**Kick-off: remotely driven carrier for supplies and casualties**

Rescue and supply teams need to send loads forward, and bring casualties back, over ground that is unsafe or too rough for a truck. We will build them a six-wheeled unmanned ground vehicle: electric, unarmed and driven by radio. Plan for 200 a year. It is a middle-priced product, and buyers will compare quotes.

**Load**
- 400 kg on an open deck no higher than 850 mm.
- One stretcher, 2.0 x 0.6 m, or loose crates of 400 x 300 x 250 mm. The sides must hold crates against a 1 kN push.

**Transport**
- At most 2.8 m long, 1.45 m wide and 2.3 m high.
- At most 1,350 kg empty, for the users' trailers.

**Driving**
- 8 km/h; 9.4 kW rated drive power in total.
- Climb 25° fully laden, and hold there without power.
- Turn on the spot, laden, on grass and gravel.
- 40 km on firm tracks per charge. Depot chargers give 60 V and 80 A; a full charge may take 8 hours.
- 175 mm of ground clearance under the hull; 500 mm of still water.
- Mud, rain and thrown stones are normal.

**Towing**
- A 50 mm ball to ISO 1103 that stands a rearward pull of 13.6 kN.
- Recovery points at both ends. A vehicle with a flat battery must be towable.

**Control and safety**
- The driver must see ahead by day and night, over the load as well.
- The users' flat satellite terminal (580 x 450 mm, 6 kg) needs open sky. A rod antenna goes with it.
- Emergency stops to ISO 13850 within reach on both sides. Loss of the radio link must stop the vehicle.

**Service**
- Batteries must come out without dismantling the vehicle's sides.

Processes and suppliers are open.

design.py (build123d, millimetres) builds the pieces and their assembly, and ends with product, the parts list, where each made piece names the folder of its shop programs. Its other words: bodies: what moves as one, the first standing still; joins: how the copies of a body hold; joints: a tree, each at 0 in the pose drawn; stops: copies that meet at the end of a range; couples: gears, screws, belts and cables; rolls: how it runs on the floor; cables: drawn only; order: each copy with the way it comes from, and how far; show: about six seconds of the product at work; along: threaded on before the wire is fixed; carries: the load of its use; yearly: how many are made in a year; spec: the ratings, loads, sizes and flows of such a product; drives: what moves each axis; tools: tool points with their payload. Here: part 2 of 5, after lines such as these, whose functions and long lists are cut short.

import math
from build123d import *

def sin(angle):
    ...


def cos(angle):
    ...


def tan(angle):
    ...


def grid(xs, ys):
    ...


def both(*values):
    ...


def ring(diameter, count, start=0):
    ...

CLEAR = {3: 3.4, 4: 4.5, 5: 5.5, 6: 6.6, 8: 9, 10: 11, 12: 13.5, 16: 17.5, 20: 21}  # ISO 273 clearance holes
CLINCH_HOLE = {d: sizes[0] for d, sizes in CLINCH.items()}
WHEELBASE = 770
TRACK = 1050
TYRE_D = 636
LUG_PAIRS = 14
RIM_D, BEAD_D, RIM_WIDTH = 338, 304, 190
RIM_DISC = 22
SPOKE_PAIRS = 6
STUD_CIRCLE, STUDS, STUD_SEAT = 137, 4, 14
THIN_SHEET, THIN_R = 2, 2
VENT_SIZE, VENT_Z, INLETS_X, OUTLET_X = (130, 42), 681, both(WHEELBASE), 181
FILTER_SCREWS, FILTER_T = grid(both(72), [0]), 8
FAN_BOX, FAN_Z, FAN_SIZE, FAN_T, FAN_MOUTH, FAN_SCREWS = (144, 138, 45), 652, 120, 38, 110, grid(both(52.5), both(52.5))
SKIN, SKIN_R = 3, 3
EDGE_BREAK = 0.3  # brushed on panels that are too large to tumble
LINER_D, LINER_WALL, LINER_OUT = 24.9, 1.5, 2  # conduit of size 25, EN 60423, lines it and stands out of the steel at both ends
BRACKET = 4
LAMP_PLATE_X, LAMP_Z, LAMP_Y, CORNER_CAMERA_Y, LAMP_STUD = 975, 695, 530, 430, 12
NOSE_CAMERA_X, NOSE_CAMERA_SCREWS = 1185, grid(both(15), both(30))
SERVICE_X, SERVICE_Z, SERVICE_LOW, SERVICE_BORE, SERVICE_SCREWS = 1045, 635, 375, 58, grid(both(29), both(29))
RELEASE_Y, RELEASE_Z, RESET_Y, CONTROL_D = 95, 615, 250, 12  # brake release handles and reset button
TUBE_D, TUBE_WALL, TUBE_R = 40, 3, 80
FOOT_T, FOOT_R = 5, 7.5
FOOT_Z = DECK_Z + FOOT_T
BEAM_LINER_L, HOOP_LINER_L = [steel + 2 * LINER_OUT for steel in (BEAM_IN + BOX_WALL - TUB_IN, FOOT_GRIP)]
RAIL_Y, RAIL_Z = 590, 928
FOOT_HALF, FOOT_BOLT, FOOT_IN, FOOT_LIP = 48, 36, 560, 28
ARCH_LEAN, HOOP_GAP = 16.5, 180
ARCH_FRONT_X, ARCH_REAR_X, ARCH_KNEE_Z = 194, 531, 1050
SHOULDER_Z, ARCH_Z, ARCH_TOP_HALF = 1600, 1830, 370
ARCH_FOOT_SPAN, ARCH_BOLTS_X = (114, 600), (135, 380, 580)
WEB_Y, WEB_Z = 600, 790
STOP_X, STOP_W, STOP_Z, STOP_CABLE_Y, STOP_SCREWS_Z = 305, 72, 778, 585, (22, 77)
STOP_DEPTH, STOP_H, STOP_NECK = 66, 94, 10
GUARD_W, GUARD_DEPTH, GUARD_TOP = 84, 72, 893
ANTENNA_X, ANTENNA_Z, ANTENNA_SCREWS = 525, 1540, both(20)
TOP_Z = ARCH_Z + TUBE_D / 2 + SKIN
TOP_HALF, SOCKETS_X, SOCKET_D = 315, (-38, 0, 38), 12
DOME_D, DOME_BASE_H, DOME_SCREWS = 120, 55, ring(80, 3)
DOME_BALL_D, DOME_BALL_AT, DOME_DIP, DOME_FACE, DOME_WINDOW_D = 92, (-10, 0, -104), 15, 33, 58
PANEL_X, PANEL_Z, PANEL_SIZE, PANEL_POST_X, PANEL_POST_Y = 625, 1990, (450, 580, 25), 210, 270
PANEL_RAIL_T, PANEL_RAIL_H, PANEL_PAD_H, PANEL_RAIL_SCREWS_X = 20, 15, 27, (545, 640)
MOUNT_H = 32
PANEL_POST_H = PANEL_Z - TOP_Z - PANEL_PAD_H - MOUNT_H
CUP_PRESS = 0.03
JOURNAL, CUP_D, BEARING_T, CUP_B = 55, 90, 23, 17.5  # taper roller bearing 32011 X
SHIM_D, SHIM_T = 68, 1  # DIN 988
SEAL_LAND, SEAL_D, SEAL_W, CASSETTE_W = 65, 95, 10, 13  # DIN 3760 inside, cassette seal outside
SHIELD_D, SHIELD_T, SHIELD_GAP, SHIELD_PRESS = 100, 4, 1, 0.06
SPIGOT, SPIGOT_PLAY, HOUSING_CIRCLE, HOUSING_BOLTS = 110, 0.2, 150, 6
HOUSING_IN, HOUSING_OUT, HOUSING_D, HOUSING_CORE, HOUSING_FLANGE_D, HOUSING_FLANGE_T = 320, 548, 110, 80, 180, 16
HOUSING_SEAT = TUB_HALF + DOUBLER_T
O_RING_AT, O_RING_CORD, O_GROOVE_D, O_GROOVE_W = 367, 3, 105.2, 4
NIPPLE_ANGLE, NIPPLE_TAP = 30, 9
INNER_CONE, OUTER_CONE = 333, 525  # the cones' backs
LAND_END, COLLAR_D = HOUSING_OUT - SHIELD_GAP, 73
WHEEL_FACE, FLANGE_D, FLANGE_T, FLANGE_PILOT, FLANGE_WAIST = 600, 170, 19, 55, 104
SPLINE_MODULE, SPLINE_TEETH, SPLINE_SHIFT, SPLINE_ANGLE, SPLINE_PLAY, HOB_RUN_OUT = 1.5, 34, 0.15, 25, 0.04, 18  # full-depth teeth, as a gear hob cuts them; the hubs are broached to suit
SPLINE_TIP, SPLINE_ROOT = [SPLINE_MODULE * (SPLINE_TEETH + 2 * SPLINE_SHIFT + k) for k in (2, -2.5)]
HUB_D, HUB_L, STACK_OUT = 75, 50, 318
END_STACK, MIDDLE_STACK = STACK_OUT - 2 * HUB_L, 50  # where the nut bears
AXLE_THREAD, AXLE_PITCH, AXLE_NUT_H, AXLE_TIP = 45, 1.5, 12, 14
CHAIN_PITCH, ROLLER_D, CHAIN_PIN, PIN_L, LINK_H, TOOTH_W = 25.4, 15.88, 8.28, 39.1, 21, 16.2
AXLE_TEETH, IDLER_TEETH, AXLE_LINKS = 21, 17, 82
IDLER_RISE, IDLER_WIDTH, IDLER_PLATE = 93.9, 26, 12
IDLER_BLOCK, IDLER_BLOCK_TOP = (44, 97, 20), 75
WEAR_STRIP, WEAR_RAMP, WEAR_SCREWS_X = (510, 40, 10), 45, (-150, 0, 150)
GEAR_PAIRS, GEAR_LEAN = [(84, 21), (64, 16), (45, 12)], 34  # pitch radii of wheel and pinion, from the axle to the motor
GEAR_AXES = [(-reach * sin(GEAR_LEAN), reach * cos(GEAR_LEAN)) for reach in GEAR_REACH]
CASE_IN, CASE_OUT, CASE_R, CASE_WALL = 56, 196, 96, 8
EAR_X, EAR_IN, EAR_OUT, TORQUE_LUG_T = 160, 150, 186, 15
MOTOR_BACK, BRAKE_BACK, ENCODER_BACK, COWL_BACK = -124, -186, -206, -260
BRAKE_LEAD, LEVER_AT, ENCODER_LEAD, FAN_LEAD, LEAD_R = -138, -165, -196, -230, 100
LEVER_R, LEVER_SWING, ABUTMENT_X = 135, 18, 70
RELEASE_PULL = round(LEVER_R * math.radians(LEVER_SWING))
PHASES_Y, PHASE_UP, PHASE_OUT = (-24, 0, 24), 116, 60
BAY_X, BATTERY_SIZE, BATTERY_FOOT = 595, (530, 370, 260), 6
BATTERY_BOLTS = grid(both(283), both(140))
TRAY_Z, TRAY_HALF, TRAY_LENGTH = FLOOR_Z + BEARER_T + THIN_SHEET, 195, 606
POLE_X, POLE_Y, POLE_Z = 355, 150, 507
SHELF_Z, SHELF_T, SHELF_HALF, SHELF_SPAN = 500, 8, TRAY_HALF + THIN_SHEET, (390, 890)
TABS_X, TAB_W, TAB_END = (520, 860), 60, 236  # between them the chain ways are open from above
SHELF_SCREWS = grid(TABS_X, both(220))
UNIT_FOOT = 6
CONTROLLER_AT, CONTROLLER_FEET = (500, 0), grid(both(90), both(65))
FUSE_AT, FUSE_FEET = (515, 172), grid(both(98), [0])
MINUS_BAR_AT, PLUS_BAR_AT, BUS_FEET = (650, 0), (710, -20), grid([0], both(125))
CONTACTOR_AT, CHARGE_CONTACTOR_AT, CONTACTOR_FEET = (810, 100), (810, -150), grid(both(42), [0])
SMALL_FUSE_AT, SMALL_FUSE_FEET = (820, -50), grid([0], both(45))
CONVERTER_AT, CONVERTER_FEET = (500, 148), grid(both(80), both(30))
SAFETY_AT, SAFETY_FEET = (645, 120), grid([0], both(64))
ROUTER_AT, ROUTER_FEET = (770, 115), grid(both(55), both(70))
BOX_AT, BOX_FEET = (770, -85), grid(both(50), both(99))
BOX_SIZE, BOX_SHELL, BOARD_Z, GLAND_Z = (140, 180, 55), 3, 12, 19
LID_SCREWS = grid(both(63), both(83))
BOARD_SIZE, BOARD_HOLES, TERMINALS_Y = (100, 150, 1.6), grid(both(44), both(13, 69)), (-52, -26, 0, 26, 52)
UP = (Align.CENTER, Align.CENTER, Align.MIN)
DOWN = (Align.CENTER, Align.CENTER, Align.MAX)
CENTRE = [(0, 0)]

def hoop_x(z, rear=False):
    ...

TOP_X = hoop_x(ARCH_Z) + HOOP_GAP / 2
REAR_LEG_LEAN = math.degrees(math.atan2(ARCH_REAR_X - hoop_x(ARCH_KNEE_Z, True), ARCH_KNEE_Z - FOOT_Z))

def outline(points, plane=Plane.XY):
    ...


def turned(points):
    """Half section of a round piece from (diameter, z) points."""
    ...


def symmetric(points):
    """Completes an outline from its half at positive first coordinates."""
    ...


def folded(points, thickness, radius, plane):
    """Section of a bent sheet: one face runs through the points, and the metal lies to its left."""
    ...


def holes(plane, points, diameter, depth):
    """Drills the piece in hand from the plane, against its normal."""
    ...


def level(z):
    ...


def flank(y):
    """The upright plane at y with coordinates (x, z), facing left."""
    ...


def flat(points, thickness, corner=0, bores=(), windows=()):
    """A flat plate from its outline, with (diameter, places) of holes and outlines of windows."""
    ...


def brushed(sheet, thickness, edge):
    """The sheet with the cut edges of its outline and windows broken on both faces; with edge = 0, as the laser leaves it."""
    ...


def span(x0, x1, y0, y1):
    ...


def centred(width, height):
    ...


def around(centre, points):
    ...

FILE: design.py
def make_arch_web(edge=EDGE_BREAK):
    chord = math.sqrt((TUBE_D / 2) ** 2 - (WEB_Y - RAIL_Y) ** 2)
    front, rear = chord / cos(ARCH_LEAN), ARCH_REAR_X - chord / cos(REAR_LEG_LEAN)
    notch, tab, top = ARCH_BOLTS_X[1], GUARD_W / 2, STOP_Z + STOP_H  # the button stands free above it
    web = flat([(hoop_x(FOOT_Z) + front, FOOT_Z), (notch - 26, FOOT_Z), (notch - 16, FOOT_Z + 20), (notch + 16, FOOT_Z + 20), (notch + 26, FOOT_Z), (rear, FOOT_Z),
                (rear - (WEB_Z - FOOT_Z) * tan(REAR_LEG_LEAN), WEB_Z), (STOP_X + tab, WEB_Z), (STOP_X + tab, top), (hoop_x(top) + front, top)],
               BRACKET, bores=[(CLEAR[5], [(STOP_X, STOP_Z + z) for z in STOP_SCREWS_Z])])
    return brushed(web, BRACKET, edge)


def make_stop_guard():
    """Stands on each side of a stop button's box, and keeps sliding cargo off it."""
    tip, low = WEB_Y - GUARD_DEPTH, STOP_Z + STOP_H
    with BuildPart() as guard:
        with BuildSketch() as blank:
            Polygon((WEB_Y, FOOT_Z), (WEB_Y, low), (WEB_Y - STOP_DEPTH / 2, GUARD_TOP), (tip, GUARD_TOP), (tip, STOP_Z), (FOOT_IN + FOOT_T, FOOT_Z), align=None)
            fillet(blank.vertices().group_by(Axis.X)[0], 12)
        extrude(amount=BRACKET)
    return guard.part


def make_antenna_bracket():
    low, high, off = ANTENNA_Z - 20, ANTENNA_Z + 20, TUBE_D / 2 / cos(ARCH_LEAN)
    return flat([(hoop_x(low) + off, low), (hoop_x(low, True) - off, low), (hoop_x(high, True) - off, high), (hoop_x(high) + off, high)], BRACKET,
                bores=[(CLEAR[6], [(ANTENNA_X + dx, ANTENNA_Z) for dx in ANTENNA_SCREWS])])


def make_top_tray(edge=EDGE_BREAK):
    tongue, wide, drop = (HOOP_GAP - TUBE_D) / 2 - 3, HOOP_GAP / 2 + 15, 45
    with BuildPart() as tray:
        extrude(folded([(TOP_HALF, -drop), (TOP_HALF, 0), (-TOP_HALF, 0), (-TOP_HALF, -drop)], SKIN, SKIN_R, Plane.YZ), tongue, both=True)
        with BuildSketch():  # lies on both hoops
            RectangleRounded(2 * wide, 2 * PANEL_POST_Y + 30, 8)
        extrude(amount=-SKIN)
        holes(level(0), DOME_SCREWS, CLEAR[5], SKIN)
        holes(level(0), grid([x - TOP_X for x in PANEL_RAIL_SCREWS_X], both(PANEL_POST_Y)), CLINCH_HOLE[6], SKIN)
        holes(flank(-TOP_HALF), grid(SOCKETS_X, [ARCH_Z - TOP_Z]), SOCKET_D, SKIN)
    return brushed(tray.part, SKIN, edge)


def make_panel_rail(edge=EDGE_BREAK):
    half = [(PANEL_POST_X - 15, 0), (PANEL_POST_X + 22, 17), (PANEL_POST_X + 22, PANEL_PAD_H), (PANEL_POST_X - 24, PANEL_PAD_H), (PANEL_POST_X - 38, PANEL_RAIL_H)]
    with BuildPart() as rail:
        extrude(outline(symmetric(half), Plane.XZ), PANEL_RAIL_T / 2, both=True)
        holes(level(PANEL_PAD_H), grid(both(PANEL_POST_X), [0]), 8, PANEL_PAD_H)
        holes(level(PANEL_RAIL_H), [(x - PANEL_X, 0) for x in PANEL_RAIL_SCREWS_X], CLEAR[6], PANEL_RAIL_H)
    return brushed(rail.part, PANEL_RAIL_T, edge)


POST_STUD, POST_TAP, POST_RELIEF = 12, 14, (6.2, 2.5)
PANEL_POST_PROFILE = [(6.4, -POST_STUD), (8, 0.8 - POST_STUD), (8, 0), (11, 0), (11, 36), (15, 40), (15, PANEL_POST_H - 0.5), (14, PANEL_POST_H)]


def make_panel_post():
    with BuildPart() as post:
        revolve(turned([(0, -POST_STUD), *PANEL_POST_PROFILE, (0, PANEL_POST_H)]), Axis.Z)
        Cylinder(4.5, POST_RELIEF[1], align=DOWN, mode=Mode.SUBTRACT)  # thread relief
        Cylinder(POST_RELIEF[0] / 2, POST_RELIEF[1], align=DOWN)
        holes(level(PANEL_POST_H), [(0, 0)], 6, POST_TAP)
        holes(level(PANEL_POST_H), [(0, 0)], 5, POST_TAP + 4)
    return post.part


# ---------------------------------------------------------------- axle unit and drive

FLANGE_BACK, RECESS = HOUSING_SEAT + HOUSING_FLANGE_T, HOUSING_OUT - SHIELD_T - 2 * SHIELD_GAP
NIPPLE_AT = HOUSING_SEAT + HOUSING_FLANGE_T / 2
HOUSING_FILLET = 6


def seats(mouth, seal_width, cone, way):
    """The seats of a seal and a cup, from their mouth into the housing."""
    floor, shoulder, cup = mouth + way * (seal_width + 0.5), cone + way * BEARING_T, CUP_D - CUP_PRESS
    return [(SEAL_D + 2, mouth), (SEAL_D, mouth + way), (SEAL_D, floor), (CUP_D + 1.6, floor), (cup, floor + 0.8 * way), (cup, shoulder), (HOUSING_CORE, shoulder)]


INNER_BORE = seats(HOUSING_IN, SEAL_W, INNER_CONE, 1)
OUTER_BORE = [(SHIELD_D + 2 * SHIELD_GAP, HOUSING_OUT), (SHIELD_D + 2 * SHIELD_GAP, RECESS), *seats(RECESS, CASSETTE_W, OUTER_CONE, -1)]
HOUSING_SPIGOT = [(SPIGOT - 2, HOUSING_IN), (SPIGOT - SPIGOT_PLAY, HOUSING_IN + 1), (SPIGOT - SPIGOT_PLAY, HOUSING_SEAT), (HOUSING_FLANGE_D - 2, HOUSING_SEAT), (HOUSING_FLANGE_D, HOUSING_SEAT + 1)]
HOUSING_BARREL = [(HOUSING_D - 2, HOUSING_OUT), (HOUSING_D, HOUSING_OUT - 1), (HOUSING_D, FLANGE_BACK), (HOUSING_FLANGE_D - 2, FLANGE_BACK), (HOUSING_FLANGE_D, FLANGE_BACK - 1)]
NIPPLE = Plane((*ring(HOUSING_FLANGE_D, 1, NIPPLE_ANGLE)[0], NIPPLE_AT), z_dir=(cos(NIPPLE_ANGLE), sin(NIPPLE_ANGLE), 0))


def make_bearing_housing():
    """It reaches into the tub, so that the sprockets run close to the inner bearing."""
    with BuildPart() as housing:
        with BuildSketch(Plane.XZ) as half:
            Polygon(*[(d / 2, z) for d, z in [*HOUSING_SPIGOT, *HOUSING_BARREL[::-1], *OUTER_BORE, *INNER_BORE[::-1]]], align=None)
            fillet(half.vertices().sort_by_distance((HOUSING_D / 2, FLANGE_BACK))[0], HOUSING_FILLET)
            with Locations((SPIGOT / 2, O_RING_AT)):
                Rectangle(SPIGOT - O_GROOVE_D, O_GROOVE_W, mode=Mode.SUBTRACT)
        revolve(axis=Axis.Z)
        holes(level(FLANGE_BACK), ring(HOUSING_CIRCLE, HOUSING_BOLTS), CLEAR[12], HOUSING_FLANGE_T)
        holes(NIPPLE, [(0, 0)], 6, NIPPLE_TAP)
        holes(NIPPLE, [(0, 0)], 5, HOUSING_FLANGE_D / 2)
    return housing.part


def spline(z, play=0):
    """Section of the axles' involute spline or, with play, of a hub's bore."""
    pitch = SPLINE_MODULE * SPLINE_TEETH / 2
    thickness = SPLINE_MODULE * (math.pi / 2 + 2 * SPLINE_SHIFT * tan(SPLINE_ANGLE)) + 2 * play
    root, tip = (SPLINE_ROOT / 2 + SPLINE_MODULE / 2, JOURNAL / 2) if play else (SPLINE_ROOT / 2, SPLINE_TIP / 2)

    def involute(radius):
        angle = math.acos(pitch * cos(SPLINE_ANGLE) / radius)
        return math.tan(angle) - angle

    def on_flank(radius, tooth, side):
        half = math.degrees(thickness / 2 / pitch + involute(pitch) - involute(radius))
        return Vector(radius, 0).rotate(Axis.Z, 360 * tooth / SPLINE_TEETH + side * half)

    with BuildSketch(level(z)) as section:
        with BuildLine():
            for k in range(SPLINE_TEETH):
                for side in (-1, 1):
                    ThreePointArc(*[on_flank(radius, k, side) for radius in (root, (root + tip) / 2, tip)])
                RadiusArc(on_flank(tip, k, 1), on_flank(tip, k, -1), tip)
                RadiusArc(on_flank(root, k + 1, -1), on_flank(root, k, 1), root)
        make_face()
    return section.sketch


SLEEVE_SEAT, CONE_SEAT, NECK_D, NECK_R, RELIEF_D, RELIEF_W = JOURNAL - 0.03, JOURNAL + 0.01, SPLINE_ROOT - 0.25, 3, AXLE_THREAD - 2.4, 4
SHAFT_SEATS = [(SLEEVE_SEAT - 1, STACK_OUT), (SLEEVE_SEAT, STACK_OUT + 1), (SLEEVE_SEAT, INNER_CONE - 1), (CONE_SEAT, INNER_CONE), (CONE_SEAT, OUTER_CONE),
               (SEAL_LAND - 2, OUTER_CONE), (SEAL_LAND, OUTER_CONE + 2), (SEAL_LAND, LAND_END), (COLLAR_D, LAND_END)]
SHAFT_OUTBOARD = [(FLANGE_PILOT - 2, WHEEL_FACE - 6), (FLANGE_PILOT, WHEEL_FACE - 7), (FLANGE_PILOT, WHEEL_FACE - FLANGE_T), (COLLAR_D, WHEEL_FACE - FLANGE_T)]  # the weld lies below the flange's face


def shaft_inboard(stack):
    """Thread and blank of the spline, for a nut that bears at stack."""
    end, shoulder = stack - AXLE_TIP, stack + 1
    return [(AXLE_THREAD - 2.4, end), (AXLE_THREAD, end + 1.2), (AXLE_THREAD, shoulder), (SPLINE_TIP - 3, shoulder), (SPLINE_TIP, shoulder + 1.5), (SPLINE_TIP, STACK_OUT)]


def axle_shaft(stack):
    profile = [*shaft_inboard(stack), *SHAFT_SEATS[1:], *SHAFT_OUTBOARD[::-1]]
    neck = STACK_OUT - HOB_RUN_OUT
    with BuildPart() as shaft:
        revolve(turned([(0, profile[0][1]), *profile, (0, profile[-1][1])]), Axis.Z)
        with BuildSketch(Plane.XZ):
            with Locations((RELIEF_D / 2, stack + 1)):  # thread relief
                Rectangle(JOURNAL, RELIEF_W, align=(Align.MIN, Align.MAX))
            with Locations((NECK_D / 2, neck)):  # the hob runs out in this neck
                RectangleRounded(JOURNAL, HOB_RUN_OUT, NECK_R, align=(Align.MIN, Align.MIN))
        revolve(axis=Axis.Z, mode=Mode.SUBTRACT)
        with BuildSketch(level(stack + 1)):  # the gaps between the teeth
            Circle(JOURNAL)
            add(spline(0), mode=Mode.SUBTRACT)
        extrude(amount=neck + NECK_R - stack - 1, mode=Mode.SUBTRACT)
    return shaft.part


def make_end_shaft():
    return axle_shaft(END_STACK)


def make_middle_shaft():
    """Runs on through the gear motor."""
    return axle_shaft(MIDDLE_STACK)


def make_wheel_flange():
    with BuildPart() as flange:
        with BuildSketch() as blank:  # a socket reaches the housing's bolts between its arms
            Circle(FLANGE_D / 2)
            with PolarLocations(FLANGE_WAIST / 2 + 48, STUDS, 180 / STUDS):
                Circle(48, mode=Mode.SUBTRACT)
            fillet(blank.vertices(), 6)
        extrude(amount=FLANGE_T)
        Hole(FLANGE_PILOT / 2 + 0.15)
        holes(level(FLANGE_T), ring(STUD_CIRCLE, STUDS), STUD_SEAT, FLANGE_T)
    return flange.part


SHIELD_BORE, SHIELD_LEAD = SEAL_LAND - SHIELD_PRESS, 0.5


def make_mud_shield():
    """Turns with the axle in the housing's mouth, and flings mud off before it gets to the seal."""
    with BuildPart() as shield:
        Cylinder(SHIELD_D / 2, SHIELD_T, align=UP)
        Hole(SHIELD_BORE / 2)
        chamfer(shield.edges().filter_by(GeomType.CIRCLE).group_by(SortBy.RADIUS)[0], SHIELD_LEAD)
    return shield.part


# Turned rings: outside, bore, length
BEARING_SPACER = (SEAL_LAND, JOURNAL + 0.3, OUTER_CONE - INNER_CONE - 2 * BEARING_T - SHIM_T)
SEAL_SLEEVE = (SEAL_LAND, JOURNAL + 0.03, INNER_CONE - STACK_OUT)
SPROCKET_SPACER = (SEAL_LAND, SPLINE_TIP + 0.2, HUB_L)
RING_CHAMFER = 0.5


def turned_ring(outside, bore, length):
    with BuildPart() as sleeve:
        Cylinder(outside / 2, length, align=UP)
        Hole(bore / 2)
        chamfer(sleeve.edges().filter_by(GeomType.CIRCLE), RING_CHAMFER)
    return sleeve.part


def make_bearing_spacer():
    """Shorter than any pair of bearings needs; shims of 0.9 to 1.8 beside it set an end play of 0.02 to 0.08."""
    return turned_ring(*BEARING_SPACER)


def make_seal_sleeve():
    return turned_ring(*SEAL_SLEEVE)


def make_sprocket_spacer():
    return turned_ring(*SPROCKET_SPACER)


def make_idler_block():
    """The idler's bolt is locked in it, so that one spanner frees the idler."""
    width, height, thick = IDLER_BLOCK
    return flat(span(-width / 2, width / 2, IDLER_BLOCK_TOP - height, IDLER_BLOCK_TOP), thick, 4, [(20, [(0, 0)])])


SINK_D = 13.6  # ISO 10642 M6


def make_wear_strip():
    """Carries a chain's slack run clear of the floor."""
    length, width, thick = WEAR_STRIP
    with BuildPart() as strip:
        extrude(outline(symmetric([(length / 2, 0), (length / 2 - thick * tan(WEAR_RAMP), thick)]), Plane.XZ), width / 2, both=True)
        with Locations(*[(x, 0, thick) for x in WEAR_SCREWS_X]):
            CounterSinkHole(CLEAR[6] / 2, SINK_D / 2, counter_sink_angle=90)
    return strip.part


# ---------------------------------------------------------------- battery bays


def make_battery_tray():
    with BuildPart() as tray:  # its sides guard the chains, and four tabs carry the shelf
        half = [(TRAY_HALF, TRAY_Z), (TRAY_HALF, SHELF_Z), (TAB_END, SHELF_Z)]
        extrude(folded(half[::-1] + [(-y, z) for y, z in half], THIN_SHEET, THIN_R, Plane.YZ), TRAY_LENGTH / 2, both=True)
        with BuildSketch(Plane.XZ):
            with Locations((0, SHELF_Z)):
                Rectangle(TRAY_LENGTH, 20)
            with Locations(*[(x - BAY_X, SHELF_Z) for x in TABS_X]):
                Rectangle(TAB_W, 20, mode=Mode.SUBTRACT)
        extrude(amount=TAB_END, both=True, mode=Mode.SUBTRACT)
        holes(level(TRAY_Z), BATTERY_BOLTS, CLEAR[10], THIN_SHEET)
        holes(level(SHELF_Z), around((-BAY_X, 0), SHELF_SCREWS), CLINCH_HOLE[6], THIN_SHEET)
    return tray.part


def liner(length):
    with BuildPart() as conduit:
        Cylinder(LINER_D / 2, length, align=UP)
        Hole(LINER_D / 2 - LINER_WALL)
    return conduit.part


def make_beam_liner():
    return liner(BEAM_LINER_L)


def make_hoop_liner():
    return liner(HOOP_LINER_L)


def make_battery_pad():
    return flat(centred(BATTERY_SIZE[0] - 20, BATTERY_SIZE[1] - 20), SKIN, 15)


POWER_FEET = [*around(CONTROLLER_AT, CONTROLLER_FEET), *around(FUSE_AT, FUSE_FEET), *around(MINUS_BAR_AT, BUS_FEET), *around(PLUS_BAR_AT, BUS_FEET),
              *around(CONTACTOR_AT, CONTACTOR_FEET), *around(CHARGE_CONTACTOR_AT, CONTACTOR_FEET), *around(SMALL_FUSE_AT, SMALL_FUSE_FEET)]
CONTROL_FEET = [*around(CONTROLLER_AT, CONTROLLER_FEET), *around(CONVERTER_AT, CONVERTER_FEET), *around(SAFETY_AT, SAFETY_FEET), *around(ROUTER_AT, ROUTER_FEET),
                *around(BOX_AT, BOX_FEET)]


def shelf(feet):
    """An aluminium plate that carries the electrics and spreads the controller's heat."""
    (start, end), (near, far), ear = SHELF_SPAN, TABS_X, TAB_W / 2
    half = [(start, SHELF_HALF), (near - ear, SHELF_HALF), (near - ear, TAB_END), (near + ear, TAB_END), (near + ear, SHELF_HALF), (far - ear, SHELF_HALF), (far - ear, TAB_END), (end, TAB_END)]
    return flat([(x, -y) for x, y in half] + half[::-1], SHELF_T, 8, [(CLEAR[6], SHELF_SCREWS), (6, feet)])


def make_power_shelf():
    return shelf(POWER_FEET)


def make_control_shelf():
    return shelf(CONTROL_FEET)


def make_control_board():
    return flat(centred(*BOARD_SIZE[:2]), BOARD_SIZE[2], bores=[(3.2, BOARD_HOLES)])

# ---------------------------------------------------------------- bought: wheels


def make_tyre():
    bead, tread = RIM_WIDTH / 2, TYRE_D / 2
    with BuildPart(mode=Mode.PRIVATE) as layer:  # the layer in which the lugs stand
        with BuildSketch(Plane.XZ):
            with BuildLine():
                Polyline((286, 124), (250, 124), (246, 113), (270, 106), (284, 88), (290, 60), (295, 0))
                RadiusArc((286, 124), (313, 76), 55)
                Polyline((313, 76), (tread, 26), (tread, 0))
                mirror(about=Plane.XZ)
            make_face()
        revolve(axis=Axis.Z)
    step, lugs = 180 / LUG_PAIRS, []
    for side in (1, -1):
        for k, root in enumerate((240, 266)):  # long and short lugs run down the sidewall in turn
            with BuildPart(mode=Mode.PRIVATE) as lug:
                extrude(outline([(root, 6), (root + 9, 32), (292, 12), (330, 2), (330, -34), (286, -22)], level(side * 58)), 75, dir=(0, 0.4, side))
                extrude(outline([(-82, side * 3), (-54, side * 3), (-16, side * 48), (-46, side * 48)], Plane.YZ.offset(260)), 70, dir=(1, 0, 0))
                add(layer.part, mode=Mode.INTERSECT)
            lugs += [solid.rotate(Axis.Z, step * (2 * n + k + (side < 0) / 2), transform=True) for solid in lug.solids() for n in range(LUG_PAIRS)]
    with BuildPart() as tyre:
        with BuildSketch(Plane.XZ):
            with BuildLine():
                Polyline((172, 83), (BEAD_D / 2, 82), (BEAD_D / 2, bead), (RIM_D / 2, bead))
                ThreePointArc((RIM_D / 2, bead), (222, 119), (272, 111))
                ThreePointArc((272, 111), (288, 96), (295, 72))
                ThreePointArc((172, 83), (222, 108), (267, 101))
                ThreePointArc((267, 101), (279, 87), (284, 68))
                Polyline((295, 72), (301, 20), (301, 0))
                Polyline((284, 68), (289, 20), (289, 0))
                mirror(about=Plane.XZ)
            make_face()
        revolve(axis=Axis.Z)
        add(lugs)
    return tyre.part


RIM_SEAT = WHEEL_FACE - TRACK / 2  # the rim's offset
RIM_LIP = RIM_WIDTH / 2 + 12
RIM_RIVETS = [p for start in (-8.5, 8.5) for p in ring(316, SPOKE_PAIRS, start)]


def make_rim():
    bead, face = RIM_WIDTH / 2, RIM_SEAT + RIM_DISC
    with BuildPart() as rim:
        with BuildSketch(level(RIM_SEAT + 6)):
            with PolarLocations(0, SPOKE_PAIRS):
                for side in (1, -1):
                    Polygon(*[(x, side * y) for x, y in [(70, 4), (150, 7), (146, 34), (128, 25), (70, 21)][::side]], align=None)
        extrude(amount=RIM_LIP - RIM_SEAT - 6)
        revolve(turned([(0, face), (176, face), (296, RIM_LIP), (0, RIM_LIP)]), Axis.Z, mode=Mode.SUBTRACT)  # dished face
        with BuildSketch(level(RIM_SEAT)):  # scalloped centre
            Circle(94)
            with PolarLocations(116, 2 * SPOKE_PAIRS):
                Circle(28, mode=Mode.SUBTRACT)
            Circle(40, mode=Mode.SUBTRACT)
        extrude(amount=RIM_DISC)
        revolve(turned([(RIM_D, -bead - 7), (RIM_D, -bead), (BEAD_D, -bead), (BEAD_D, -70), (276, -55), (276, 35), (BEAD_D, 55), (BEAD_D, bead), (RIM_D, bead),
                        (RIM_D, RIM_LIP - 2), (RIM_D - 4, RIM_LIP), (300, RIM_LIP), (296, RIM_LIP - 6), (284, RIM_LIP - 9), (280, 57), (264, 38), (264, -58), (292, -73), (294, -bead - 7)]), Axis.Z)
        with Locations(*[(x, y, face) for x, y in ring(STUD_CIRCLE, STUDS)]):
            CounterSinkHole(6.5, 9.5, counter_sink_angle=60)
        with Locations(Rot(0, 0, -90) * Pos(143, 0, 66) * Rot(0, -40, 0)):
            Cylinder(4.5, 34, align=UP)  # valve
    return rim.part


def make_hub_cap():
    with BuildPart() as cap:
        for z, across in ((0, 100), (20, 88), (28, 62)):  # twelve facets
            with BuildSketch(level(z)):
                RegularPolygon(across / 2, 2 * SPOKE_PAIRS)
        loft(ruled=True)
        Cylinder(40, 5, align=DOWN)
        revolve(turned([(0, -5), (74, -5), (74, 17), (58, 23), (0, 24)]), Axis.Z, mode=Mode.SUBTRACT)
    return cap.part


def make_rim_rivets():
    with BuildPart() as rivet:
        Cylinder(5.5, 4.5, align=UP)
        fillet(rivet.edges().sort_by(Axis.Z)[-1], 3)
    return Part(Compound([Pos(*p) * rivet.solid() for p in RIM_RIVETS]).wrapped)


def make_wheel_stud():
    with BuildPart() as stud:  # its knurl is 0.3 larger than the hole, and is drawn as pressed in
        revolve(turned([(0, -5), (20, -5), (20, 0), (STUD_SEAT, 0), (STUD_SEAT, FLANGE_T - 2), (12, FLANGE_T - 1), (12, 55), (10, 56), (0, 56)]), Axis.Z)
    return stud.part


def hexagon(flats, height, z=0):
    """Adds a hexagon with chamfered corners to the piece in hand."""
    with BuildPart(mode=Mode.PRIVATE) as head:
        with BuildSketch(level(z)):
            RegularPolygon(flats / 2, 6, major_radius=False)
        extrude(amount=height)
        revolve(turned([(0, z), (1.2 * flats, z), (1.2 * flats, z + height - 0.075 * flats), (0.96 * flats, z + height), (0, z + height)]), Axis.Z, mode=Mode.INTERSECT)
    add(head.part)


def make_wheel_nut():
    with BuildPart() as nut:
        Cylinder(9, 24, align=UP)
        fillet(nut.edges().sort_by(Axis.Z)[-1], 7)
        hexagon(19, 14)
        revolve(turned([(0, 0), (19, 0), (19 - 8 * tan(30), -4), (0, -4)]), Axis.Z)
        holes(level(18), [(0, 0)], 12, 22)
    return nut.part


# ---------------------------------------------------------------- bought: bearings and drive

RACE_ANGLE, ROLLER_LEAN, RACE_APEX, ROLLER_STATION, ROLLERS = 15.17, 13.66, -141.1, 156.2, 24


def make_bearing_cup():
    with BuildPart() as cup:
        revolve(turned([(CUP_D - 3, 0), (CUP_D, 1.5), (CUP_D, CUP_B), *[(2 * (z - RACE_APEX) * tan(RACE_ANGLE) + 0.08, z) for z in (CUP_B, 0)]]), Axis.Z)
    return cup.part


def make_bearing_cone():
    taper = RACE_ANGLE - ROLLER_LEAN
    low, high = [(2 * (z - RACE_APEX) * tan(ROLLER_LEAN - taper) + 0.6, z) for z in (4.5, 18)]
    with BuildPart() as cone:
        revolve(turned([(JOURNAL, 0), (low[0] + 2, 0), (low[0] + 2, low[1]), low, high, (high[0] + 6, high[1]), (high[0] + 6, BEARING_T), (JOURNAL + 3, BEARING_T), (JOURNAL, BEARING_T - 1.5)]), Axis.Z)
        with Locations(*[Rot(0, 0, 360 * k / ROLLERS) * Pos(0, 0, RACE_APEX) * Rot(0, ROLLER_LEAN, 0) * Pos(0, 0, ROLLER_STATION) for k in range(ROLLERS)]):
            Cone((ROLLER_STATION - 6) * tan(taper), (ROLLER_STATION + 6) * tan(taper), 12)
    return cone.part


def make_lip_seal():
    """Its lip points to the tub, and so lets surplus grease out."""
    with BuildPart() as seal:
        revolve(turned([(SEAL_LAND + 3.5, 0), (SEAL_D - 2, 0), (SEAL_D, 0.8), (SEAL_D, SEAL_W), (SEAL_D - 7, SEAL_W), (SEAL_D - 7, 2.2), (SEAL_LAND + 6, 2.2),
                        (SEAL_LAND + 6, 7.5), (SEAL_LAND + 3.5, 7.5), (SEAL_LAND, 5.8), (SEAL_LAND + 3.3, 2.2)]), Axis.Z)
    return seal.part


def make_cassette_seal():
    with BuildPart() as seal:  # its lips run inside it, on a stainless sleeve of its own; drawn as one
        revolve(turned([(SEAL_LAND + 1, 0), (SEAL_D - 8, 0), (SEAL_D - 8, 2), (SEAL_D - 6, 2), (SEAL_D - 6, 0), (SEAL_D, 0), (SEAL_D, CASSETTE_W - 0.8), (SEAL_D - 2, CASSETTE_W),
                        (SEAL_LAND + 1, CASSETTE_W), (SEAL_LAND, CASSETTE_W - 1), (SEAL_LAND, 1)]), Axis.Z)
    return seal.part


def make_grease_nipple():
    with BuildPart() as nipple:  # DIN 71412 A
        hexagon(7, 3)
        revolve(turned([(0, -5.5), (4.8, -5.5), (6, -4.9), (6, 3), (4.9, 4.4), (4.9, 5.8), (6.5, 6.8), (6.5, 7.9), (3.2, 10.5), (0, 10.5)]), Axis.Z)
    return nipple.part


def make_o_ring():
    with BuildPart() as cord:
        Torus((O_GROOVE_D + O_RING_CORD) / 2, O_RING_CORD / 2)
    return cord.part


def make_axle_nut():
    with BuildPart() as nut:
        revolve(turned([(AXLE_THREAD, 0), (63, 0), (65, 1), (65, 9), (56, AXLE_NUT_H), (AXLE_THREAD, AXLE_NUT_H)]), Axis.Z)
        with PolarLocations(32.5, 4, 45):
            Box(5, 6, 3 * AXLE_NUT_H, mode=Mode.SUBTRACT)
    return nut.part


def pitch_radius(teeth):
    return CHAIN_PITCH / 2 / sin(180 / teeth)


def tooth_ring(teeth):
    """ISO 606 teeth, with a gap on +x."""
    pitch, seat, flank_r = pitch_radius(teeth), 0.505 * ROLLER_D + 0.15, 0.12 * ROLLER_D * (teeth + 2)
    half = 60 - 45 / teeth
    end = Vector(pitch - seat * cos(half), seat * sin(half))
    centre = Vector(pitch - (seat + flank_r) * cos(half), (seat + flank_r) * sin(half))
    middle, tip = [centre + (end - centre).rotate(Axis.Z, math.degrees(run / flank_r)) for run in (4.5, 9)]
    with BuildSketch(level(-TOOTH_W / 2)) as blank:
        with BuildLine():
            for k in range(teeth):
                def at(p, side=1, gap=k):
                    return Vector(p.X, side * p.Y).rotate(Axis.Z, 360 * gap / teeth)

                ThreePointArc(at(tip, -1), at(middle, -1), at(end, -1))
                ThreePointArc(at(end, -1), at(Vector(pitch - seat, 0)), at(end))
                ThreePointArc(at(end), at(middle), at(tip))
                Line(at(tip), at(tip, -1, k + 1))
        make_face()
    return blank.sketch


def make_axle_sprocket():
    with BuildPart() as sprocket:
        extrude(tooth_ring(AXLE_TEETH), TOOTH_W, dir=(0, 0, 1))
        with Locations((0, 0, -TOOTH_W / 2)):
            Cylinder(HUB_D / 2, HUB_L, align=UP)
        with Locations(Pos(0, 0, -TOOTH_W / 2), Pos(0, 0, HUB_L - TOOTH_W / 2) * Rot(180, 0, 0)):
            Cone(JOURNAL / 2 + 0.5, JOURNAL / 2 - 3.5, 4, align=UP, mode=Mode.SUBTRACT)  # lead-ins
        extrude(spline(-TOOTH_W / 2, SPLINE_PLAY), HUB_L, dir=(0, 0, 1), mode=Mode.SUBTRACT)
    return sprocket.part


def idler_race(play):
    """Half section of the idler's inner ring and both rows of balls, as one."""
    half = IDLER_WIDTH / 2
    return [(38 + play, -half), (38 + play, -9 - play / 2), (50 + play, -9 - play / 2), (50 + play, 9 + play / 2), (38 + play, 9 + play / 2), (38 + play, half)]


def make_idler_sprocket():
    with BuildPart() as sprocket:
        extrude(tooth_ring(IDLER_TEETH), TOOTH_W, dir=(0, 0, 1))
        Cylinder(38, IDLER_WIDTH - 2)
        revolve(turned([(0, -IDLER_WIDTH / 2), *idler_race(0.1), (0, IDLER_WIDTH / 2)]), Axis.Z, mode=Mode.SUBTRACT)
    return sprocket.part


def make_idler_bearing():
    with BuildPart() as race:
        revolve(turned([(20.2, -IDLER_WIDTH / 2), *idler_race(0), (20.2, IDLER_WIDTH / 2)]), Axis.Z)
    return race.part


def chain_run(wheels, links, gap):
    """Pins of a chain that runs anticlockwise round the wheels (x, y, teeth; negative teeth lie outside the loop), and the angle of a tooth gap on each.
    gap: that angle on the first wheel."""
    centres = [Vector(x, y) for x, y, _ in wheels]
    radii = [pitch_radius(n) for _, _, n in wheels]
    runs = []
    for k, here in enumerate(centres):
        way, step = centres[(k + 1) % len(wheels)] - here, radii[(k + 1) % len(wheels)] - radii[k]
        runs.append((math.degrees(math.atan2(way.Y, way.X) - math.asin(step / way.length)), math.sqrt(way.length ** 2 - step ** 2) / CHAIN_PITCH))
    wraps = [(math.copysign(1, n) * (runs[k][0] - runs[k - 1][0])) % 360 * abs(n) / 360 for k, (_, _, n) in enumerate(wheels)]
    stretch = (sum(wraps) + sum(length for _, length in runs)) / links
    pins, gaps, s = [], [], (gap - runs[-1][0] + 90) * wheels[0][2] / 360 % 1
    for k, (_, _, teeth) in enumerate(wheels):
        gaps.append(runs[k - 1][0] - math.copysign(90, teeth) + s * 360 / teeth)
        while s < wraps[k] + runs[k][1] and len(pins) < links:
            heading = runs[k - 1][0] + min(s, wraps[k]) * 360 / teeth
            pins.append(centres[k] + Vector(sin(heading), -cos(heading)) * radii[k] + Vector(cos(heading), sin(heading)) * max(s - wraps[k], 0) * CHAIN_PITCH)
            s += stretch
        s -= wraps[k] + runs[k][1]
    return pins, gaps


AXLE_PINS, (_, END_GAP, IDLER_GAP_ANGLE) = chain_run([(0, 0, AXLE_TEETH), (WHEELBASE, 0, AXLE_TEETH), (WHEELBASE / 2, IDLER_RISE, -IDLER_TEETH)], AXLE_LINKS, -90)


def chain_link(inner):
    inside, outside = (17.02, 25.45) if inner else (28.45, 34.65)  # the sealing rings between the plates are left out
    with BuildPart() as link:
        with BuildSketch(level(inside / 2), level(-outside / 2)):
            SlotCenterToCenter(CHAIN_PITCH, LINK_H)
        extrude(amount=(outside - inside) / 2)
        with GridLocations(CHAIN_PITCH, 0, 2, 1):
            if inner:
                Cylinder(ROLLER_D / 2, inside)
                Hole(CHAIN_PIN / 2 + 0.15)
            else:
                Cylinder(CHAIN_PIN / 2, PIN_L)
    return link.solid()


def chain(pins):
    links = chain_link(True), chain_link(False)
    places = [Location((p + q) / 2, (0, 0, math.degrees(math.atan2(q.Y - p.Y, q.X - p.X)))) for p, q in zip(pins, pins[1:] + pins[:1])]
    return Part(Compound([links[k % 2].moved(place) for k, place in enumerate(places)]).wrapped)


def make_axle_chain():
    return chain(AXLE_PINS)


# The gears are drawn as discs, just under their pitch circles
GEAR_FACES, GEAR_PLAY, LAYSHAFT_D, ROTOR_SHAFT = [(138, 187.9), (100, 128), (72, 92)], 0.25, 30, 23
CASE_ROOM = (CASE_IN + CASE_WALL, CASE_OUT - CASE_WALL)


def gear(pair, which):
    """Adds the wheel (0) or the pinion (1) of a pair to the shaft in hand."""
    low, high = GEAR_FACES[pair]
    with Locations((0, 0, low)):
        Cylinder(GEAR_PAIRS[pair][which] - GEAR_PLAY, high - low, align=UP)


def case_outline(radius, z):
    with BuildSketch(level(z)) as section:
        SlotCenterPoint([v / 2 for v in GEAR_AXES[-1]], GEAR_AXES[-1], 2 * radius)
    return section.sketch


def make_reducer_case():
    with BuildPart() as case:
        extrude(case_outline(CASE_R, CASE_IN), CASE_OUT - CASE_IN)
        fillet(case.faces().sort_by(Axis.Z)[-1].edges(), CASE_WALL)
        with BuildSketch(level(EAR_IN + 3)):
            SlotCenterToCenter(2 * EAR_X, 56)
        extrude(amount=EAR_OUT - EAR_IN - 6)
        posts(grid(both(EAR_X), [0]), 30, EAR_OUT, EAR_IN)  # sleeves of the rubber bushes
        holes(level(EAR_OUT), grid(both(EAR_X), [0]), 16.5, EAR_OUT - EAR_IN)
        extrude(case_outline(CASE_R - CASE_WALL, CASE_ROOM[0]), CASE_ROOM[1] - CASE_ROOM[0], mode=Mode.SUBTRACT)
        holes(level(CASE_OUT), GEAR_AXES[:1], HUB_D + 0.1, CASE_OUT - CASE_IN)
        holes(level(CASE_OUT - 2.9), GEAR_AXES[1:3], LAYSHAFT_D + 0.1, CASE_OUT - CASE_IN - 5.8)
        holes(level(CASE_ROOM[0]), GEAR_AXES[3:], ROTOR_SHAFT + 2, CASE_WALL)
        with Locations((GEAR_AXES[-1][0], GEAR_AXES[-1][1] + CASE_R, 100)):
            Cylinder(9, 14, rotation=(90, 0, 0))  # oil filler and breather
    return case.part


def make_reducer_output():
    with BuildPart() as output:
        posts(CENTRE, HUB_D, END_STACK, MIDDLE_STACK)
        posts(CENTRE, HUB_D + 8, GEAR_FACES[2][0] - 2, CASE_ROOM[0] + 0.1)
        gear(0, 0)
        extrude(spline(MIDDLE_STACK, SPLINE_PLAY), END_STACK - MIDDLE_STACK, dir=(0, 0, 1), mode=Mode.SUBTRACT)
    return output.part


def layshaft(pair):
    with BuildPart() as shaft:
        posts(CENTRE, LAYSHAFT_D, CASE_OUT - 3, CASE_IN + 3)
        gear(pair - 1, 1)
        gear(pair, 0)
    return shaft.part


def make_slow_layshaft():
    return layshaft(1)


def make_fast_layshaft():
    return layshaft(2)


def make_motor_stator():
    with BuildPart() as stator:
        bore = ROTOR_SHAFT + 0.1
        revolve(turned([(bore, CASE_IN), (180, CASE_IN), (180, CASE_IN - 14), (156, CASE_IN - 14), (156, MOTOR_BACK), (bore, MOTOR_BACK),
                        (bore, MOTOR_BACK + 19.9), (101, MOTOR_BACK + 19.9), (101, CASE_IN - 19.9), (bore, CASE_IN - 19.9)]), Axis.Z)
        with Locations((0, 0, CASE_IN - 14)):
            with PolarLocations(82, 24, 7.5):
                Box(12, 4, CASE_IN - MOTOR_BACK - 14, align=DOWN)  # cooling fins
        with Locations((0, PHASE_UP - 12, 0)):
            Box(80, 60, 80)  # terminal box
        with Locations(*[(-PHASE_OUT / 2, PHASE_UP, y) for y in PHASES_Y]):
            Cylinder(9, PHASE_OUT, rotation=(0, 90, 0))
    return stator.part


def make_motor_rotor():
    with BuildPart() as rotor:
        posts(CENTRE, ROTOR_SHAFT, GEAR_FACES[2][0], BRAKE_BACK - 10)
        posts(CENTRE, 100, CASE_IN - 20, MOTOR_BACK + 20)
        gear(2, 1)
    return rotor.part


def lead_outlet(station, root):
    """Adds a plug that points up through the cowl to the unit in hand."""
    with Locations((0, (root + LEAD_R) / 2, station)):
        Cylinder(6, LEAD_R - root, rotation=(90, 0, 0))


BRAKE_D, LEVER_T, COWL_D = 140, 10, 180


def make_brake_body():
    with BuildPart() as brake:
        near, far = [LEVER_AT + way * (LEVER_T / 2 + 0.1) for way in (1, -1)]
        revolve(turned([(116, MOTOR_BACK), (BRAKE_D, MOTOR_BACK), (BRAKE_D, near), (BRAKE_D - 12, near), (BRAKE_D - 12, far), (BRAKE_D, far), (BRAKE_D, BRAKE_BACK),
                        (44, BRAKE_BACK), (44, MOTOR_BACK - 10.6), (116, MOTOR_BACK - 10.6)]), Axis.Z)
        lead_outlet(BRAKE_LEAD, BRAKE_D / 2 - 5)
    return brake.part


def make_brake_lever():
    """Turned either way, its ring lifts the armature on ball ramps."""
    with BuildPart() as lever:
        with BuildSketch(level(LEVER_AT - LEVER_T / 2)):
            Circle(BRAKE_D / 2 + 6)
            Rectangle(14, LEVER_R + 7, align=(Align.CENTER, Align.MIN))
            Circle(BRAKE_D / 2 - 5.9, mode=Mode.SUBTRACT)
        extrude(amount=LEVER_T)
    return lever.part


def make_brake_disc():
    with BuildPart() as disc:
        revolve(turned([(ROTOR_SHAFT, MOTOR_BACK - 0.3), (112, MOTOR_BACK - 0.3), (112, MOTOR_BACK - 10.3), (42, MOTOR_BACK - 10.3), (42, MOTOR_BACK - 25), (ROTOR_SHAFT, MOTOR_BACK - 25)]), Axis.Z)
    return disc.part


def make_motor_encoder():
    with BuildPart() as encoder:
        revolve(turned([(26, BRAKE_BACK), (64, BRAKE_BACK), (64, ENCODER_BACK), (0, ENCODER_BACK), (0, BRAKE_BACK - 11), (26, BRAKE_BACK - 11)]), Axis.Z)
        lead_outlet(ENCODER_LEAD, 28)
    return encoder.part


def impeller(diameter, depth, z):
    """Adds a fan's hub and blades to the unit in hand; they are drawn as one with it."""
    with Locations((0, 0, z)):
        Cylinder(0.22 * diameter, depth)
        with Locations(*[Rot(0, 0, 72 * k) * Pos(diameter / 4 + 0.5, 0) * Rot(35, 0, 0) for k in range(5)]):
            Box(diameter / 2, depth, 2)


def make_motor_fan():
    """Its cowl blows the air along the fins, whatever the motor's speed."""
    with BuildPart() as cowl:
        posts(CENTRE, COWL_D, MOTOR_BACK + 12, COWL_BACK)
        with Locations(*grid(both(ABUTMENT_X), [(LEVER_R + 8) / 2])):
            with Locations((0, 0, LEVER_AT)):
                Box(6, LEVER_R + 8, 16)  # abutments of the release cable
        holes(level(0), CENTRE, COWL_D - 3.9, -COWL_BACK)
        with Locations((0, COWL_D / 2, LEVER_AT)):
            Box(76, 30, LEVER_T + 2, mode=Mode.SUBTRACT)
        holes(Plane.YZ.offset(COWL_D / 2), [(LEVER_R, LEVER_AT)], 3, COWL_D)
        holes(flank(COWL_D / 2 - 10), grid([0], (BRAKE_LEAD, ENCODER_LEAD)), 14, 12)
        impeller(COWL_D - 4, 28, FAN_LEAD - 6)
        lead_outlet(FAN_LEAD, COWL_D / 2 - 1.5)
    return cowl.part


# ---------------------------------------------------------------- bought: electrics


def posts(points, diameter, top, base=0):
    """Adds terminal studs or plugs to the unit in hand."""
    with Locations(*[(x, y, base) for x, y in points]):
        Cylinder(diameter / 2, top - base, align=UP)


def base_plate(width, depth, feet):
    with BuildSketch() as plate:
        RectangleRounded(width, depth, 5)
        with Locations(*feet):
            Circle(CLEAR[6] / 2, mode=Mode.SUBTRACT)
    return plate.sketch


BMS_PLUG_Y, LIFTING_POINTS = -70, grid(both(180), both(150))


def make_battery():
    with BuildPart() as battery:
        with BuildSketch(level(SKIN)):
            RectangleRounded(*BATTERY_SIZE[:2], 8)
        extrude(amount=BATTERY_SIZE[2])
        with Locations(*[(x - math.copysign(5, x), y) for x, y in BATTERY_BOLTS]):
            Box(44, 50, BATTERY_FOOT, align=UP)
        holes(level(BATTERY_FOOT), BATTERY_BOLTS, CLEAR[10], BATTERY_FOOT)
        holes(level(SKIN + BATTERY_SIZE[2]), LIFTING_POINTS, 10, 18)  # for eye bolts
        poles = grid([POLE_X - BAY_X], both(POLE_Y))
        posts(poles, 28, POLE_Z - TRAY_Z - 12, SKIN)
        posts(poles + [(POLE_X - BAY_X, BMS_PLUG_Y)], 12, POLE_Z - TRAY_Z, SKIN)
    return battery.part


CONTROLLER_H, CONTROLLER_POLES, CONTROLLER_PLUGS_X = 70, grid([75], both(40)), (-45, -15, 15, 45)


def make_motor_controller():
    with BuildPart() as controller:
        extrude(base_plate(200, 150, CONTROLLER_FEET), UNIT_FOOT)
        with Locations((0, 0, UNIT_FOOT)):
            Box(190, 112, 36, align=UP)
            with GridLocations(0, 10, 1, 11):
                Box(116, 3, 58, align=UP)  # cooling fins
        posts(grid([-75], PHASES_Y) + CONTROLLER_POLES, 12, CONTROLLER_H)
        with Locations(*[(x, -56, 27) for x in CONTROLLER_PLUGS_X]):
            Cylinder(7, 28, rotation=(90, 0, 0))
    return controller.part


FUSE_STUDS_X, BUS_STUDS_Y, STUD_H = (-75, -35, 35, 75), both(20, 60, 100), 36


def make_main_fuse():
    with BuildPart() as fuse:
        extrude(base_plate(216, 44, FUSE_FEET), UNIT_FOOT)
        Box(176, 36, 20, align=UP)
        Box(44, 26, 32, align=UP)  # cap over both links
        posts(grid(FUSE_STUDS_X, [0]), 10, STUD_H)
    return fuse.part


SMALL_FUSE_STUDS = grid([0], both(20))


def make_converter_fuse():
    with BuildPart() as fuse:
        extrude(base_plate(30, 108, SMALL_FUSE_FEET), UNIT_FOOT)
        Box(24, 66, 22, align=UP)
        posts(SMALL_FUSE_STUDS, 8, STUD_H)
    return fuse.part


def make_bus_bar():
    with BuildPart() as bar:
        extrude(base_plate(36, 270, BUS_FEET), UNIT_FOOT)
        Box(30, 230, 20, align=UP)
        posts(grid([0], BUS_STUDS_Y), 10, STUD_H)
    return bar.part


CONTACTOR_H, CONTACTOR_STUDS = 82, grid([0], both(15)) + grid(both(22), [0])  # poles, coil and mirror contact


def make_contactor():
    with BuildPart() as contactor:
        extrude(base_plate(102, 66, CONTACTOR_FEET), UNIT_FOOT)
        Cylinder(32, 66, align=UP)
        posts(CONTACTOR_STUDS, 10, CONTACTOR_H)
    return contactor.part


CONVERTER_H, ROUTER_H = 52, 48
CONVERTER_PORTS, ROUTER_PORTS, SAFETY_PORTS = grid((-50, 0, 50), both(20)), grid((-52, -26, 0, 26, 52), both(30)) + [(0, 0)], grid(both(16), (-36, 0, 36))


def make_converter():
    with BuildPart() as converter:
        extrude(base_plate(178, 90, CONVERTER_FEET), UNIT_FOOT)
        Box(142, 86, CONVERTER_H - 10, align=UP)
        posts(CONVERTER_PORTS, 14, CONVERTER_H)
    return converter.part


def make_router():
    with BuildPart() as router:
        extrude(base_plate(140, 158, ROUTER_FEET), UNIT_FOOT)
        Box(136, 122, ROUTER_H - 10, align=UP)
        posts(ROUTER_PORTS, 14, ROUTER_H)
    return router.part


def make_safety_relay():
    with BuildPart() as relay:
        extrude(base_plate(66, 146, SAFETY_FEET), UNIT_FOOT)
        Box(62, 110, ROUTER_H - 10, align=UP)
        posts(SAFETY_PORTS, 14, ROUTER_H)
    return relay.part


def make_hull_fan():
    with BuildPart() as fan:
        with BuildSketch():
            RectangleRounded(FAN_SIZE, FAN_SIZE, 6)
        extrude(amount=FAN_T)
        holes(level(FAN_T), CENTRE, FAN_SIZE - 5, FAN_T)
        holes(level(FAN_T), FAN_SCREWS, CLEAR[4], FAN_T)
        impeller(FAN_SIZE - 5, FAN_T - 8, FAN_T / 2)
    return fan.part


def make_air_filter():
    with BuildPart() as cassette:  # the mat behind its louvres is left out
        with BuildSketch():
            RectangleRounded(VENT_SIZE[0] + 28, VENT_SIZE[1] + 14, 4)
            with GridLocations(0, 15, 1, 3):
                Rectangle(VENT_SIZE[0] - 4, 12, mode=Mode.SUBTRACT)
        extrude(amount=FILTER_T)
        with Locations(*[(x, y, FILTER_T) for x, y in FILTER_SCREWS]):
            CounterBoreHole(CLEAR[6] / 2, 5.5, 2)
    return cassette.part


ARCH_PLUG_D, ARCH_PLUG_L, CLIP_H = 14, 80, 15


def make_arch_plug():
    with BuildPart() as pair:  # mated
        Cylinder(ARCH_PLUG_D / 2, ARCH_PLUG_L, rotation=(0, 90, 0))
        chamfer(pair.edges().filter_by(GeomType.CIRCLE), 2.5)
        Box(12, 6, CLIP_H, align=DOWN)
        with Locations((0, 0, -CLIP_H)):
            Box(40, 10, 2, align=UP)  # sticks to the beam
    return pair.part


GLAND_L = 15


def make_control_box():
    width, depth, height = BOX_SIZE
    with BuildPart() as box:
        extrude(base_plate(width, depth + 36, BOX_FEET), UNIT_FOOT)
        with BuildSketch():
            RectangleRounded(width, depth, 5)
        extrude(amount=height)
        with Locations((0, 0, UNIT_FOOT)):
            Box(width - 2 * BOX_SHELL, depth - 2 * BOX_SHELL, height, align=UP, mode=Mode.SUBTRACT)
        posts(LID_SCREWS, 12, height)
        posts(BOARD_HOLES, 7, BOARD_Z)
        holes(level(height), LID_SCREWS, 4, 12)
        holes(level(BOARD_Z), BOARD_HOLES, 3, 8)
        with Locations(*[(x, y, GLAND_Z) for x, y in grid(both((width + GLAND_L) / 2), TERMINALS_Y)]):
            Cylinder(9, GLAND_L, rotation=(0, 90, 0))
        holes(Plane.YZ.offset(width), grid(TERMINALS_Y, [GLAND_Z]), 9, 2 * width)
    return box.part


def make_control_box_lid():
    return flat(centred(*BOX_SIZE[:2]), 4, 5, [(CLEAR[4], LID_SCREWS)])


SERVICE_DEPTH, SERVICE_FLANGE, PILOT_UP = 48, 5, 20


def service_unit(front):
    """A flanged unit for the service panel, with two studs behind."""
    with BuildPart() as unit:
        with BuildSketch():
            RectangleRounded(72, 72, 6)
        extrude(amount=SERVICE_FLANGE)
        holes(level(SERVICE_FLANGE), SERVICE_SCREWS, CLEAR[6], SERVICE_FLANGE)
        posts([(0, 0)], SERVICE_BORE - 2, front, -30)
        posts(grid(both(18), [0]), 10, 0, -SERVICE_DEPTH)
    return unit.part


def make_isolator():
    with BuildPart() as isolator:
        add(service_unit(20))
        with Locations((0, 0, 20)):
            Box(16, 52, 22, align=UP)  # handle
    return isolator.part


def make_charge_socket():
    with BuildPart() as socket:
        add(service_unit(32))
        holes(level(32), grid(both(12), [0]), 12, 24)
        holes(level(32), grid((-9, -3, 3, 9), [16]), 3, 12)  # pilot and CAN
        posts([(0, PILOT_UP)], 10, 0, -SERVICE_DEPTH)
    return socket.part


CONTROL_DEPTH, RELEASE_DEPTH, RELEASE_COLLAR = 22, 70, (-62, -56)


def make_reset_switch():
    with BuildPart() as switch:
        hexagon(17, 3)
        posts(CENTRE, CONTROL_D, 0, -8)
        posts(CENTRE, CONTROL_D - 1.2, 0, -CONTROL_DEPTH)
    return switch.part


def make_reset_button():
    with BuildPart() as button:
        posts(CENTRE, 10, 6, 3)
    return button.part


def make_release_body():
    with BuildPart() as body:
        hexagon(17, 5)
        posts(CENTRE, CONTROL_D, 0, -8)
        posts(CENTRE, CONTROL_D - 1.2, 0, -RELEASE_DEPTH)
        holes(level(5), CENTRE, 6.1, RELEASE_DEPTH - 5)
        holes(level(RELEASE_COLLAR[1] + RELEASE_PULL), CENTRE, 8.1, RELEASE_COLLAR[1] - RELEASE_COLLAR[0] + RELEASE_PULL)
        Hole(1.5)
    return body.part


def make_release_handle():
    """Pulled and twisted, it stays out; the flap then can't be shut."""
    with BuildPart() as handle:
        posts(CENTRE, 8, *RELEASE_COLLAR[::-1])
        posts(CENTRE, 6, 24, RELEASE_COLLAR[1])
        with Locations((0, 0, 24)):
            Cylinder(7, 56, rotation=(0, 90, 0))
    return handle.part


STOP_TAP = 14


def make_stop_box():
    with BuildPart() as box:
        with BuildSketch():
            with Locations((0, -STOP_DEPTH / 2)):
                RectangleRounded(STOP_W, STOP_DEPTH, 5)
        extrude(amount=STOP_H)
        posts([(0, -STOP_DEPTH / 2)], 30, STOP_H + STOP_NECK)
        posts([(0, STOP_CABLE_Y - WEB_Y)], 16, 0, -14)  # gland
        holes(flank(-STOP_TAP), grid([0], STOP_SCREWS_Z), 5, STOP_TAP)
    return box.part


def make_stop_button():
    with BuildPart() as button:
        revolve(turned([(0, 0), (26, 0), (42, 13), (42, 23), (0, 23)]), Axis.Z)
        fillet(button.edges().filter_by(GeomType.CIRCLE).sort_by(Axis.Z)[-1], 5)
    return button.part


STUD_BACK = 14


def make_lamp():
    with BuildPart() as lamp:
        revolve(turned([(0, -STUD_BACK), (LAMP_STUD, -STUD_BACK), (LAMP_STUD, 0), (26, 0), (36, 12), (36, 26), (0, 26)]), Axis.Z)
    return lamp.part


def make_lamp_lens():
    with BuildPart() as lens:
        revolve(turned([(0, 26), (30, 26), (26, 30), (0, 31)]), Axis.Z)
    return lens.part


def make_corner_camera():
    with BuildPart() as camera:
        revolve(turned([(0, -STUD_BACK), (LAMP_STUD, -STUD_BACK), (LAMP_STUD, 0), (42, 0), (48, 4), (48, 62), (38, 62), (34, 56), (0, 58)]), Axis.Z)
    return camera.part


def make_nose_camera():
    with BuildPart() as camera:
        Box(50, 100, 72, align=DOWN)
        fillet(camera.edges().filter_by(Axis.X), 8)
        with Locations(Plane.YZ.offset(25)):
            with Locations((0, -38)):
                Cylinder(29, 14, align=UP)  # one window for the day and the night channel
        holes(Plane.YZ.offset(39), [(0, -38)], 48, 5)
        holes(level(0), NOSE_CAMERA_SCREWS, 5, 10)
    return camera.part


DOME_LOOK = Plane(DOME_BALL_AT, x_dir=(0, -1, 0), z_dir=(-cos(DOME_DIP), 0, -sin(DOME_DIP)))  # from the ball's centre, ahead and down
COWL_ROWS = [(0, -DOME_BASE_H, DOME_D), (-5, -100, 108), (-10, -142, 64)]  # centre, height, diameter
COWL_BROW_Z, COWL_SLANT = -66, 52


def make_dome_camera():
    """Base and cowl of the driver's camera under the top tray; the cowl is cut away in front of the ball."""
    with BuildPart() as camera:
        for x, z, diameter in COWL_ROWS:
            with BuildSketch(level(z)):
                with Locations((x, 0)):
                    Circle(diameter / 2)
        loft()
        split(bisect_by=Plane((-DOME_D / 2, 0, COWL_BROW_Z), z_dir=(sin(COWL_SLANT), 0, cos(COWL_SLANT))))
        seam = 3 - DOME_BASE_H
        revolve(turned([(0, 0), (DOME_D, 0), (DOME_D, seam), (DOME_D - 4, seam), (DOME_D - 4, -DOME_BASE_H), (0, -DOME_BASE_H)]), Axis.Z)
        with Locations(DOME_BALL_AT):
            Sphere(DOME_BALL_D / 2, mode=Mode.SUBTRACT)
        holes(level(0), DOME_SCREWS, 5, 10)
    return camera.part


def make_dome_ball():
    with BuildPart() as ball:
        Sphere(DOME_BALL_D / 2)
        split(bisect_by=level(DOME_FACE), keep=Keep.BOTTOM)
        holes(level(DOME_FACE), CENTRE, DOME_WINDOW_D, 2)
    return ball.part


def make_dome_window():
    with BuildPart() as window:
        Cylinder(DOME_WINDOW_D / 2, 3, align=UP)
        posts([(0, 6)], 24, 5)  # lens ring
        holes(level(5), [(0, 6)], 17, 2)
        posts(grid(both(11), [-15]), 9, 4)  # night lamps
    return window.part


PANEL_BELLY = 20


def make_satellite_panel():
    length, width, thick = PANEL_SIZE
    with BuildPart() as panel:
        with BuildSketch():
            Rectangle(length - 60, width - 80)
        with BuildSketch(level(-PANEL_BELLY)):
            Rectangle(90, 120)
        loft()
        with BuildSketch():
            RectangleRounded(length, width, 6)
        extrude(amount=thick)
        with Locations((0, 0, thick)):
            Box(length - 56, width - 56, 1.5, align=DOWN, mode=Mode.SUBTRACT)  # the radome lies inside its frame
        frame_screws = grid(both(PANEL_POST_X), (-135, 0, 135)) + grid(both(70), both(PANEL_POST_Y + 6))
        posts(frame_screws, 10, thick + 3, thick)
        posts(frame_screws, 11, 0, -7)  # their nuts
        holes(level(thick), grid(both(PANEL_POST_X), both(PANEL_POST_Y)), CLEAR[6], thick)
    return panel.part


MOUNT_STUD, MOUNT_TAP = 12, 13


def make_panel_mount():
    with BuildPart() as mount:
        revolve(turned([(0, -MOUNT_STUD), (8, -MOUNT_STUD), (8, 0), (42, 0), (42, 3), (32, 11), (32, MOUNT_H - 11), (42, MOUNT_H - 3), (42, MOUNT_H), (0, MOUNT_H)]), Axis.Z)
        holes(level(MOUNT_H), [(0, 0)], 8, MOUNT_TAP)
    return mount.part


ANTENNA_OFF, ANTENNA_TAIL, CLAMP_TOP, CLAMP_TAIL = 14, 45, 32, 25


def make_antenna_clamp():
    """Without a rod, it parks the plug of the second antenna's lead."""
    with BuildPart() as clamp:
        Box(56, 2 * ANTENNA_OFF, 30)
        posts(CENTRE, 14, CLAMP_TOP, -CLAMP_TAIL)
        holes(flank(-ANTENNA_OFF), grid(ANTENNA_SCREWS, [0]), 6, 12)
    return clamp.part


def make_rod_antenna():
    with BuildPart() as antenna:
        revolve(turned([(0, -ANTENNA_TAIL), (14, -ANTENNA_TAIL), (14, -25), (22, -25), (22, 50), (18, 52), (16, 342), (20, 342), (20, 358), (0, 358)]), Axis.Z)
        add(make_antenna_clamp())
    return antenna.part


SOCKET_OUT, SOCKET_IN = 16, 12

def make_tray_socket():
    with BuildPart() as socket:
        hexagon(19, 4)
        posts([(0, 0)], 15, SOCKET_OUT)
        posts([(0, 0)], SOCKET_D, 0, -SOCKET_IN)
        holes(level(SOCKET_OUT), [(0, 0)], 9, 3)
    return socket.part
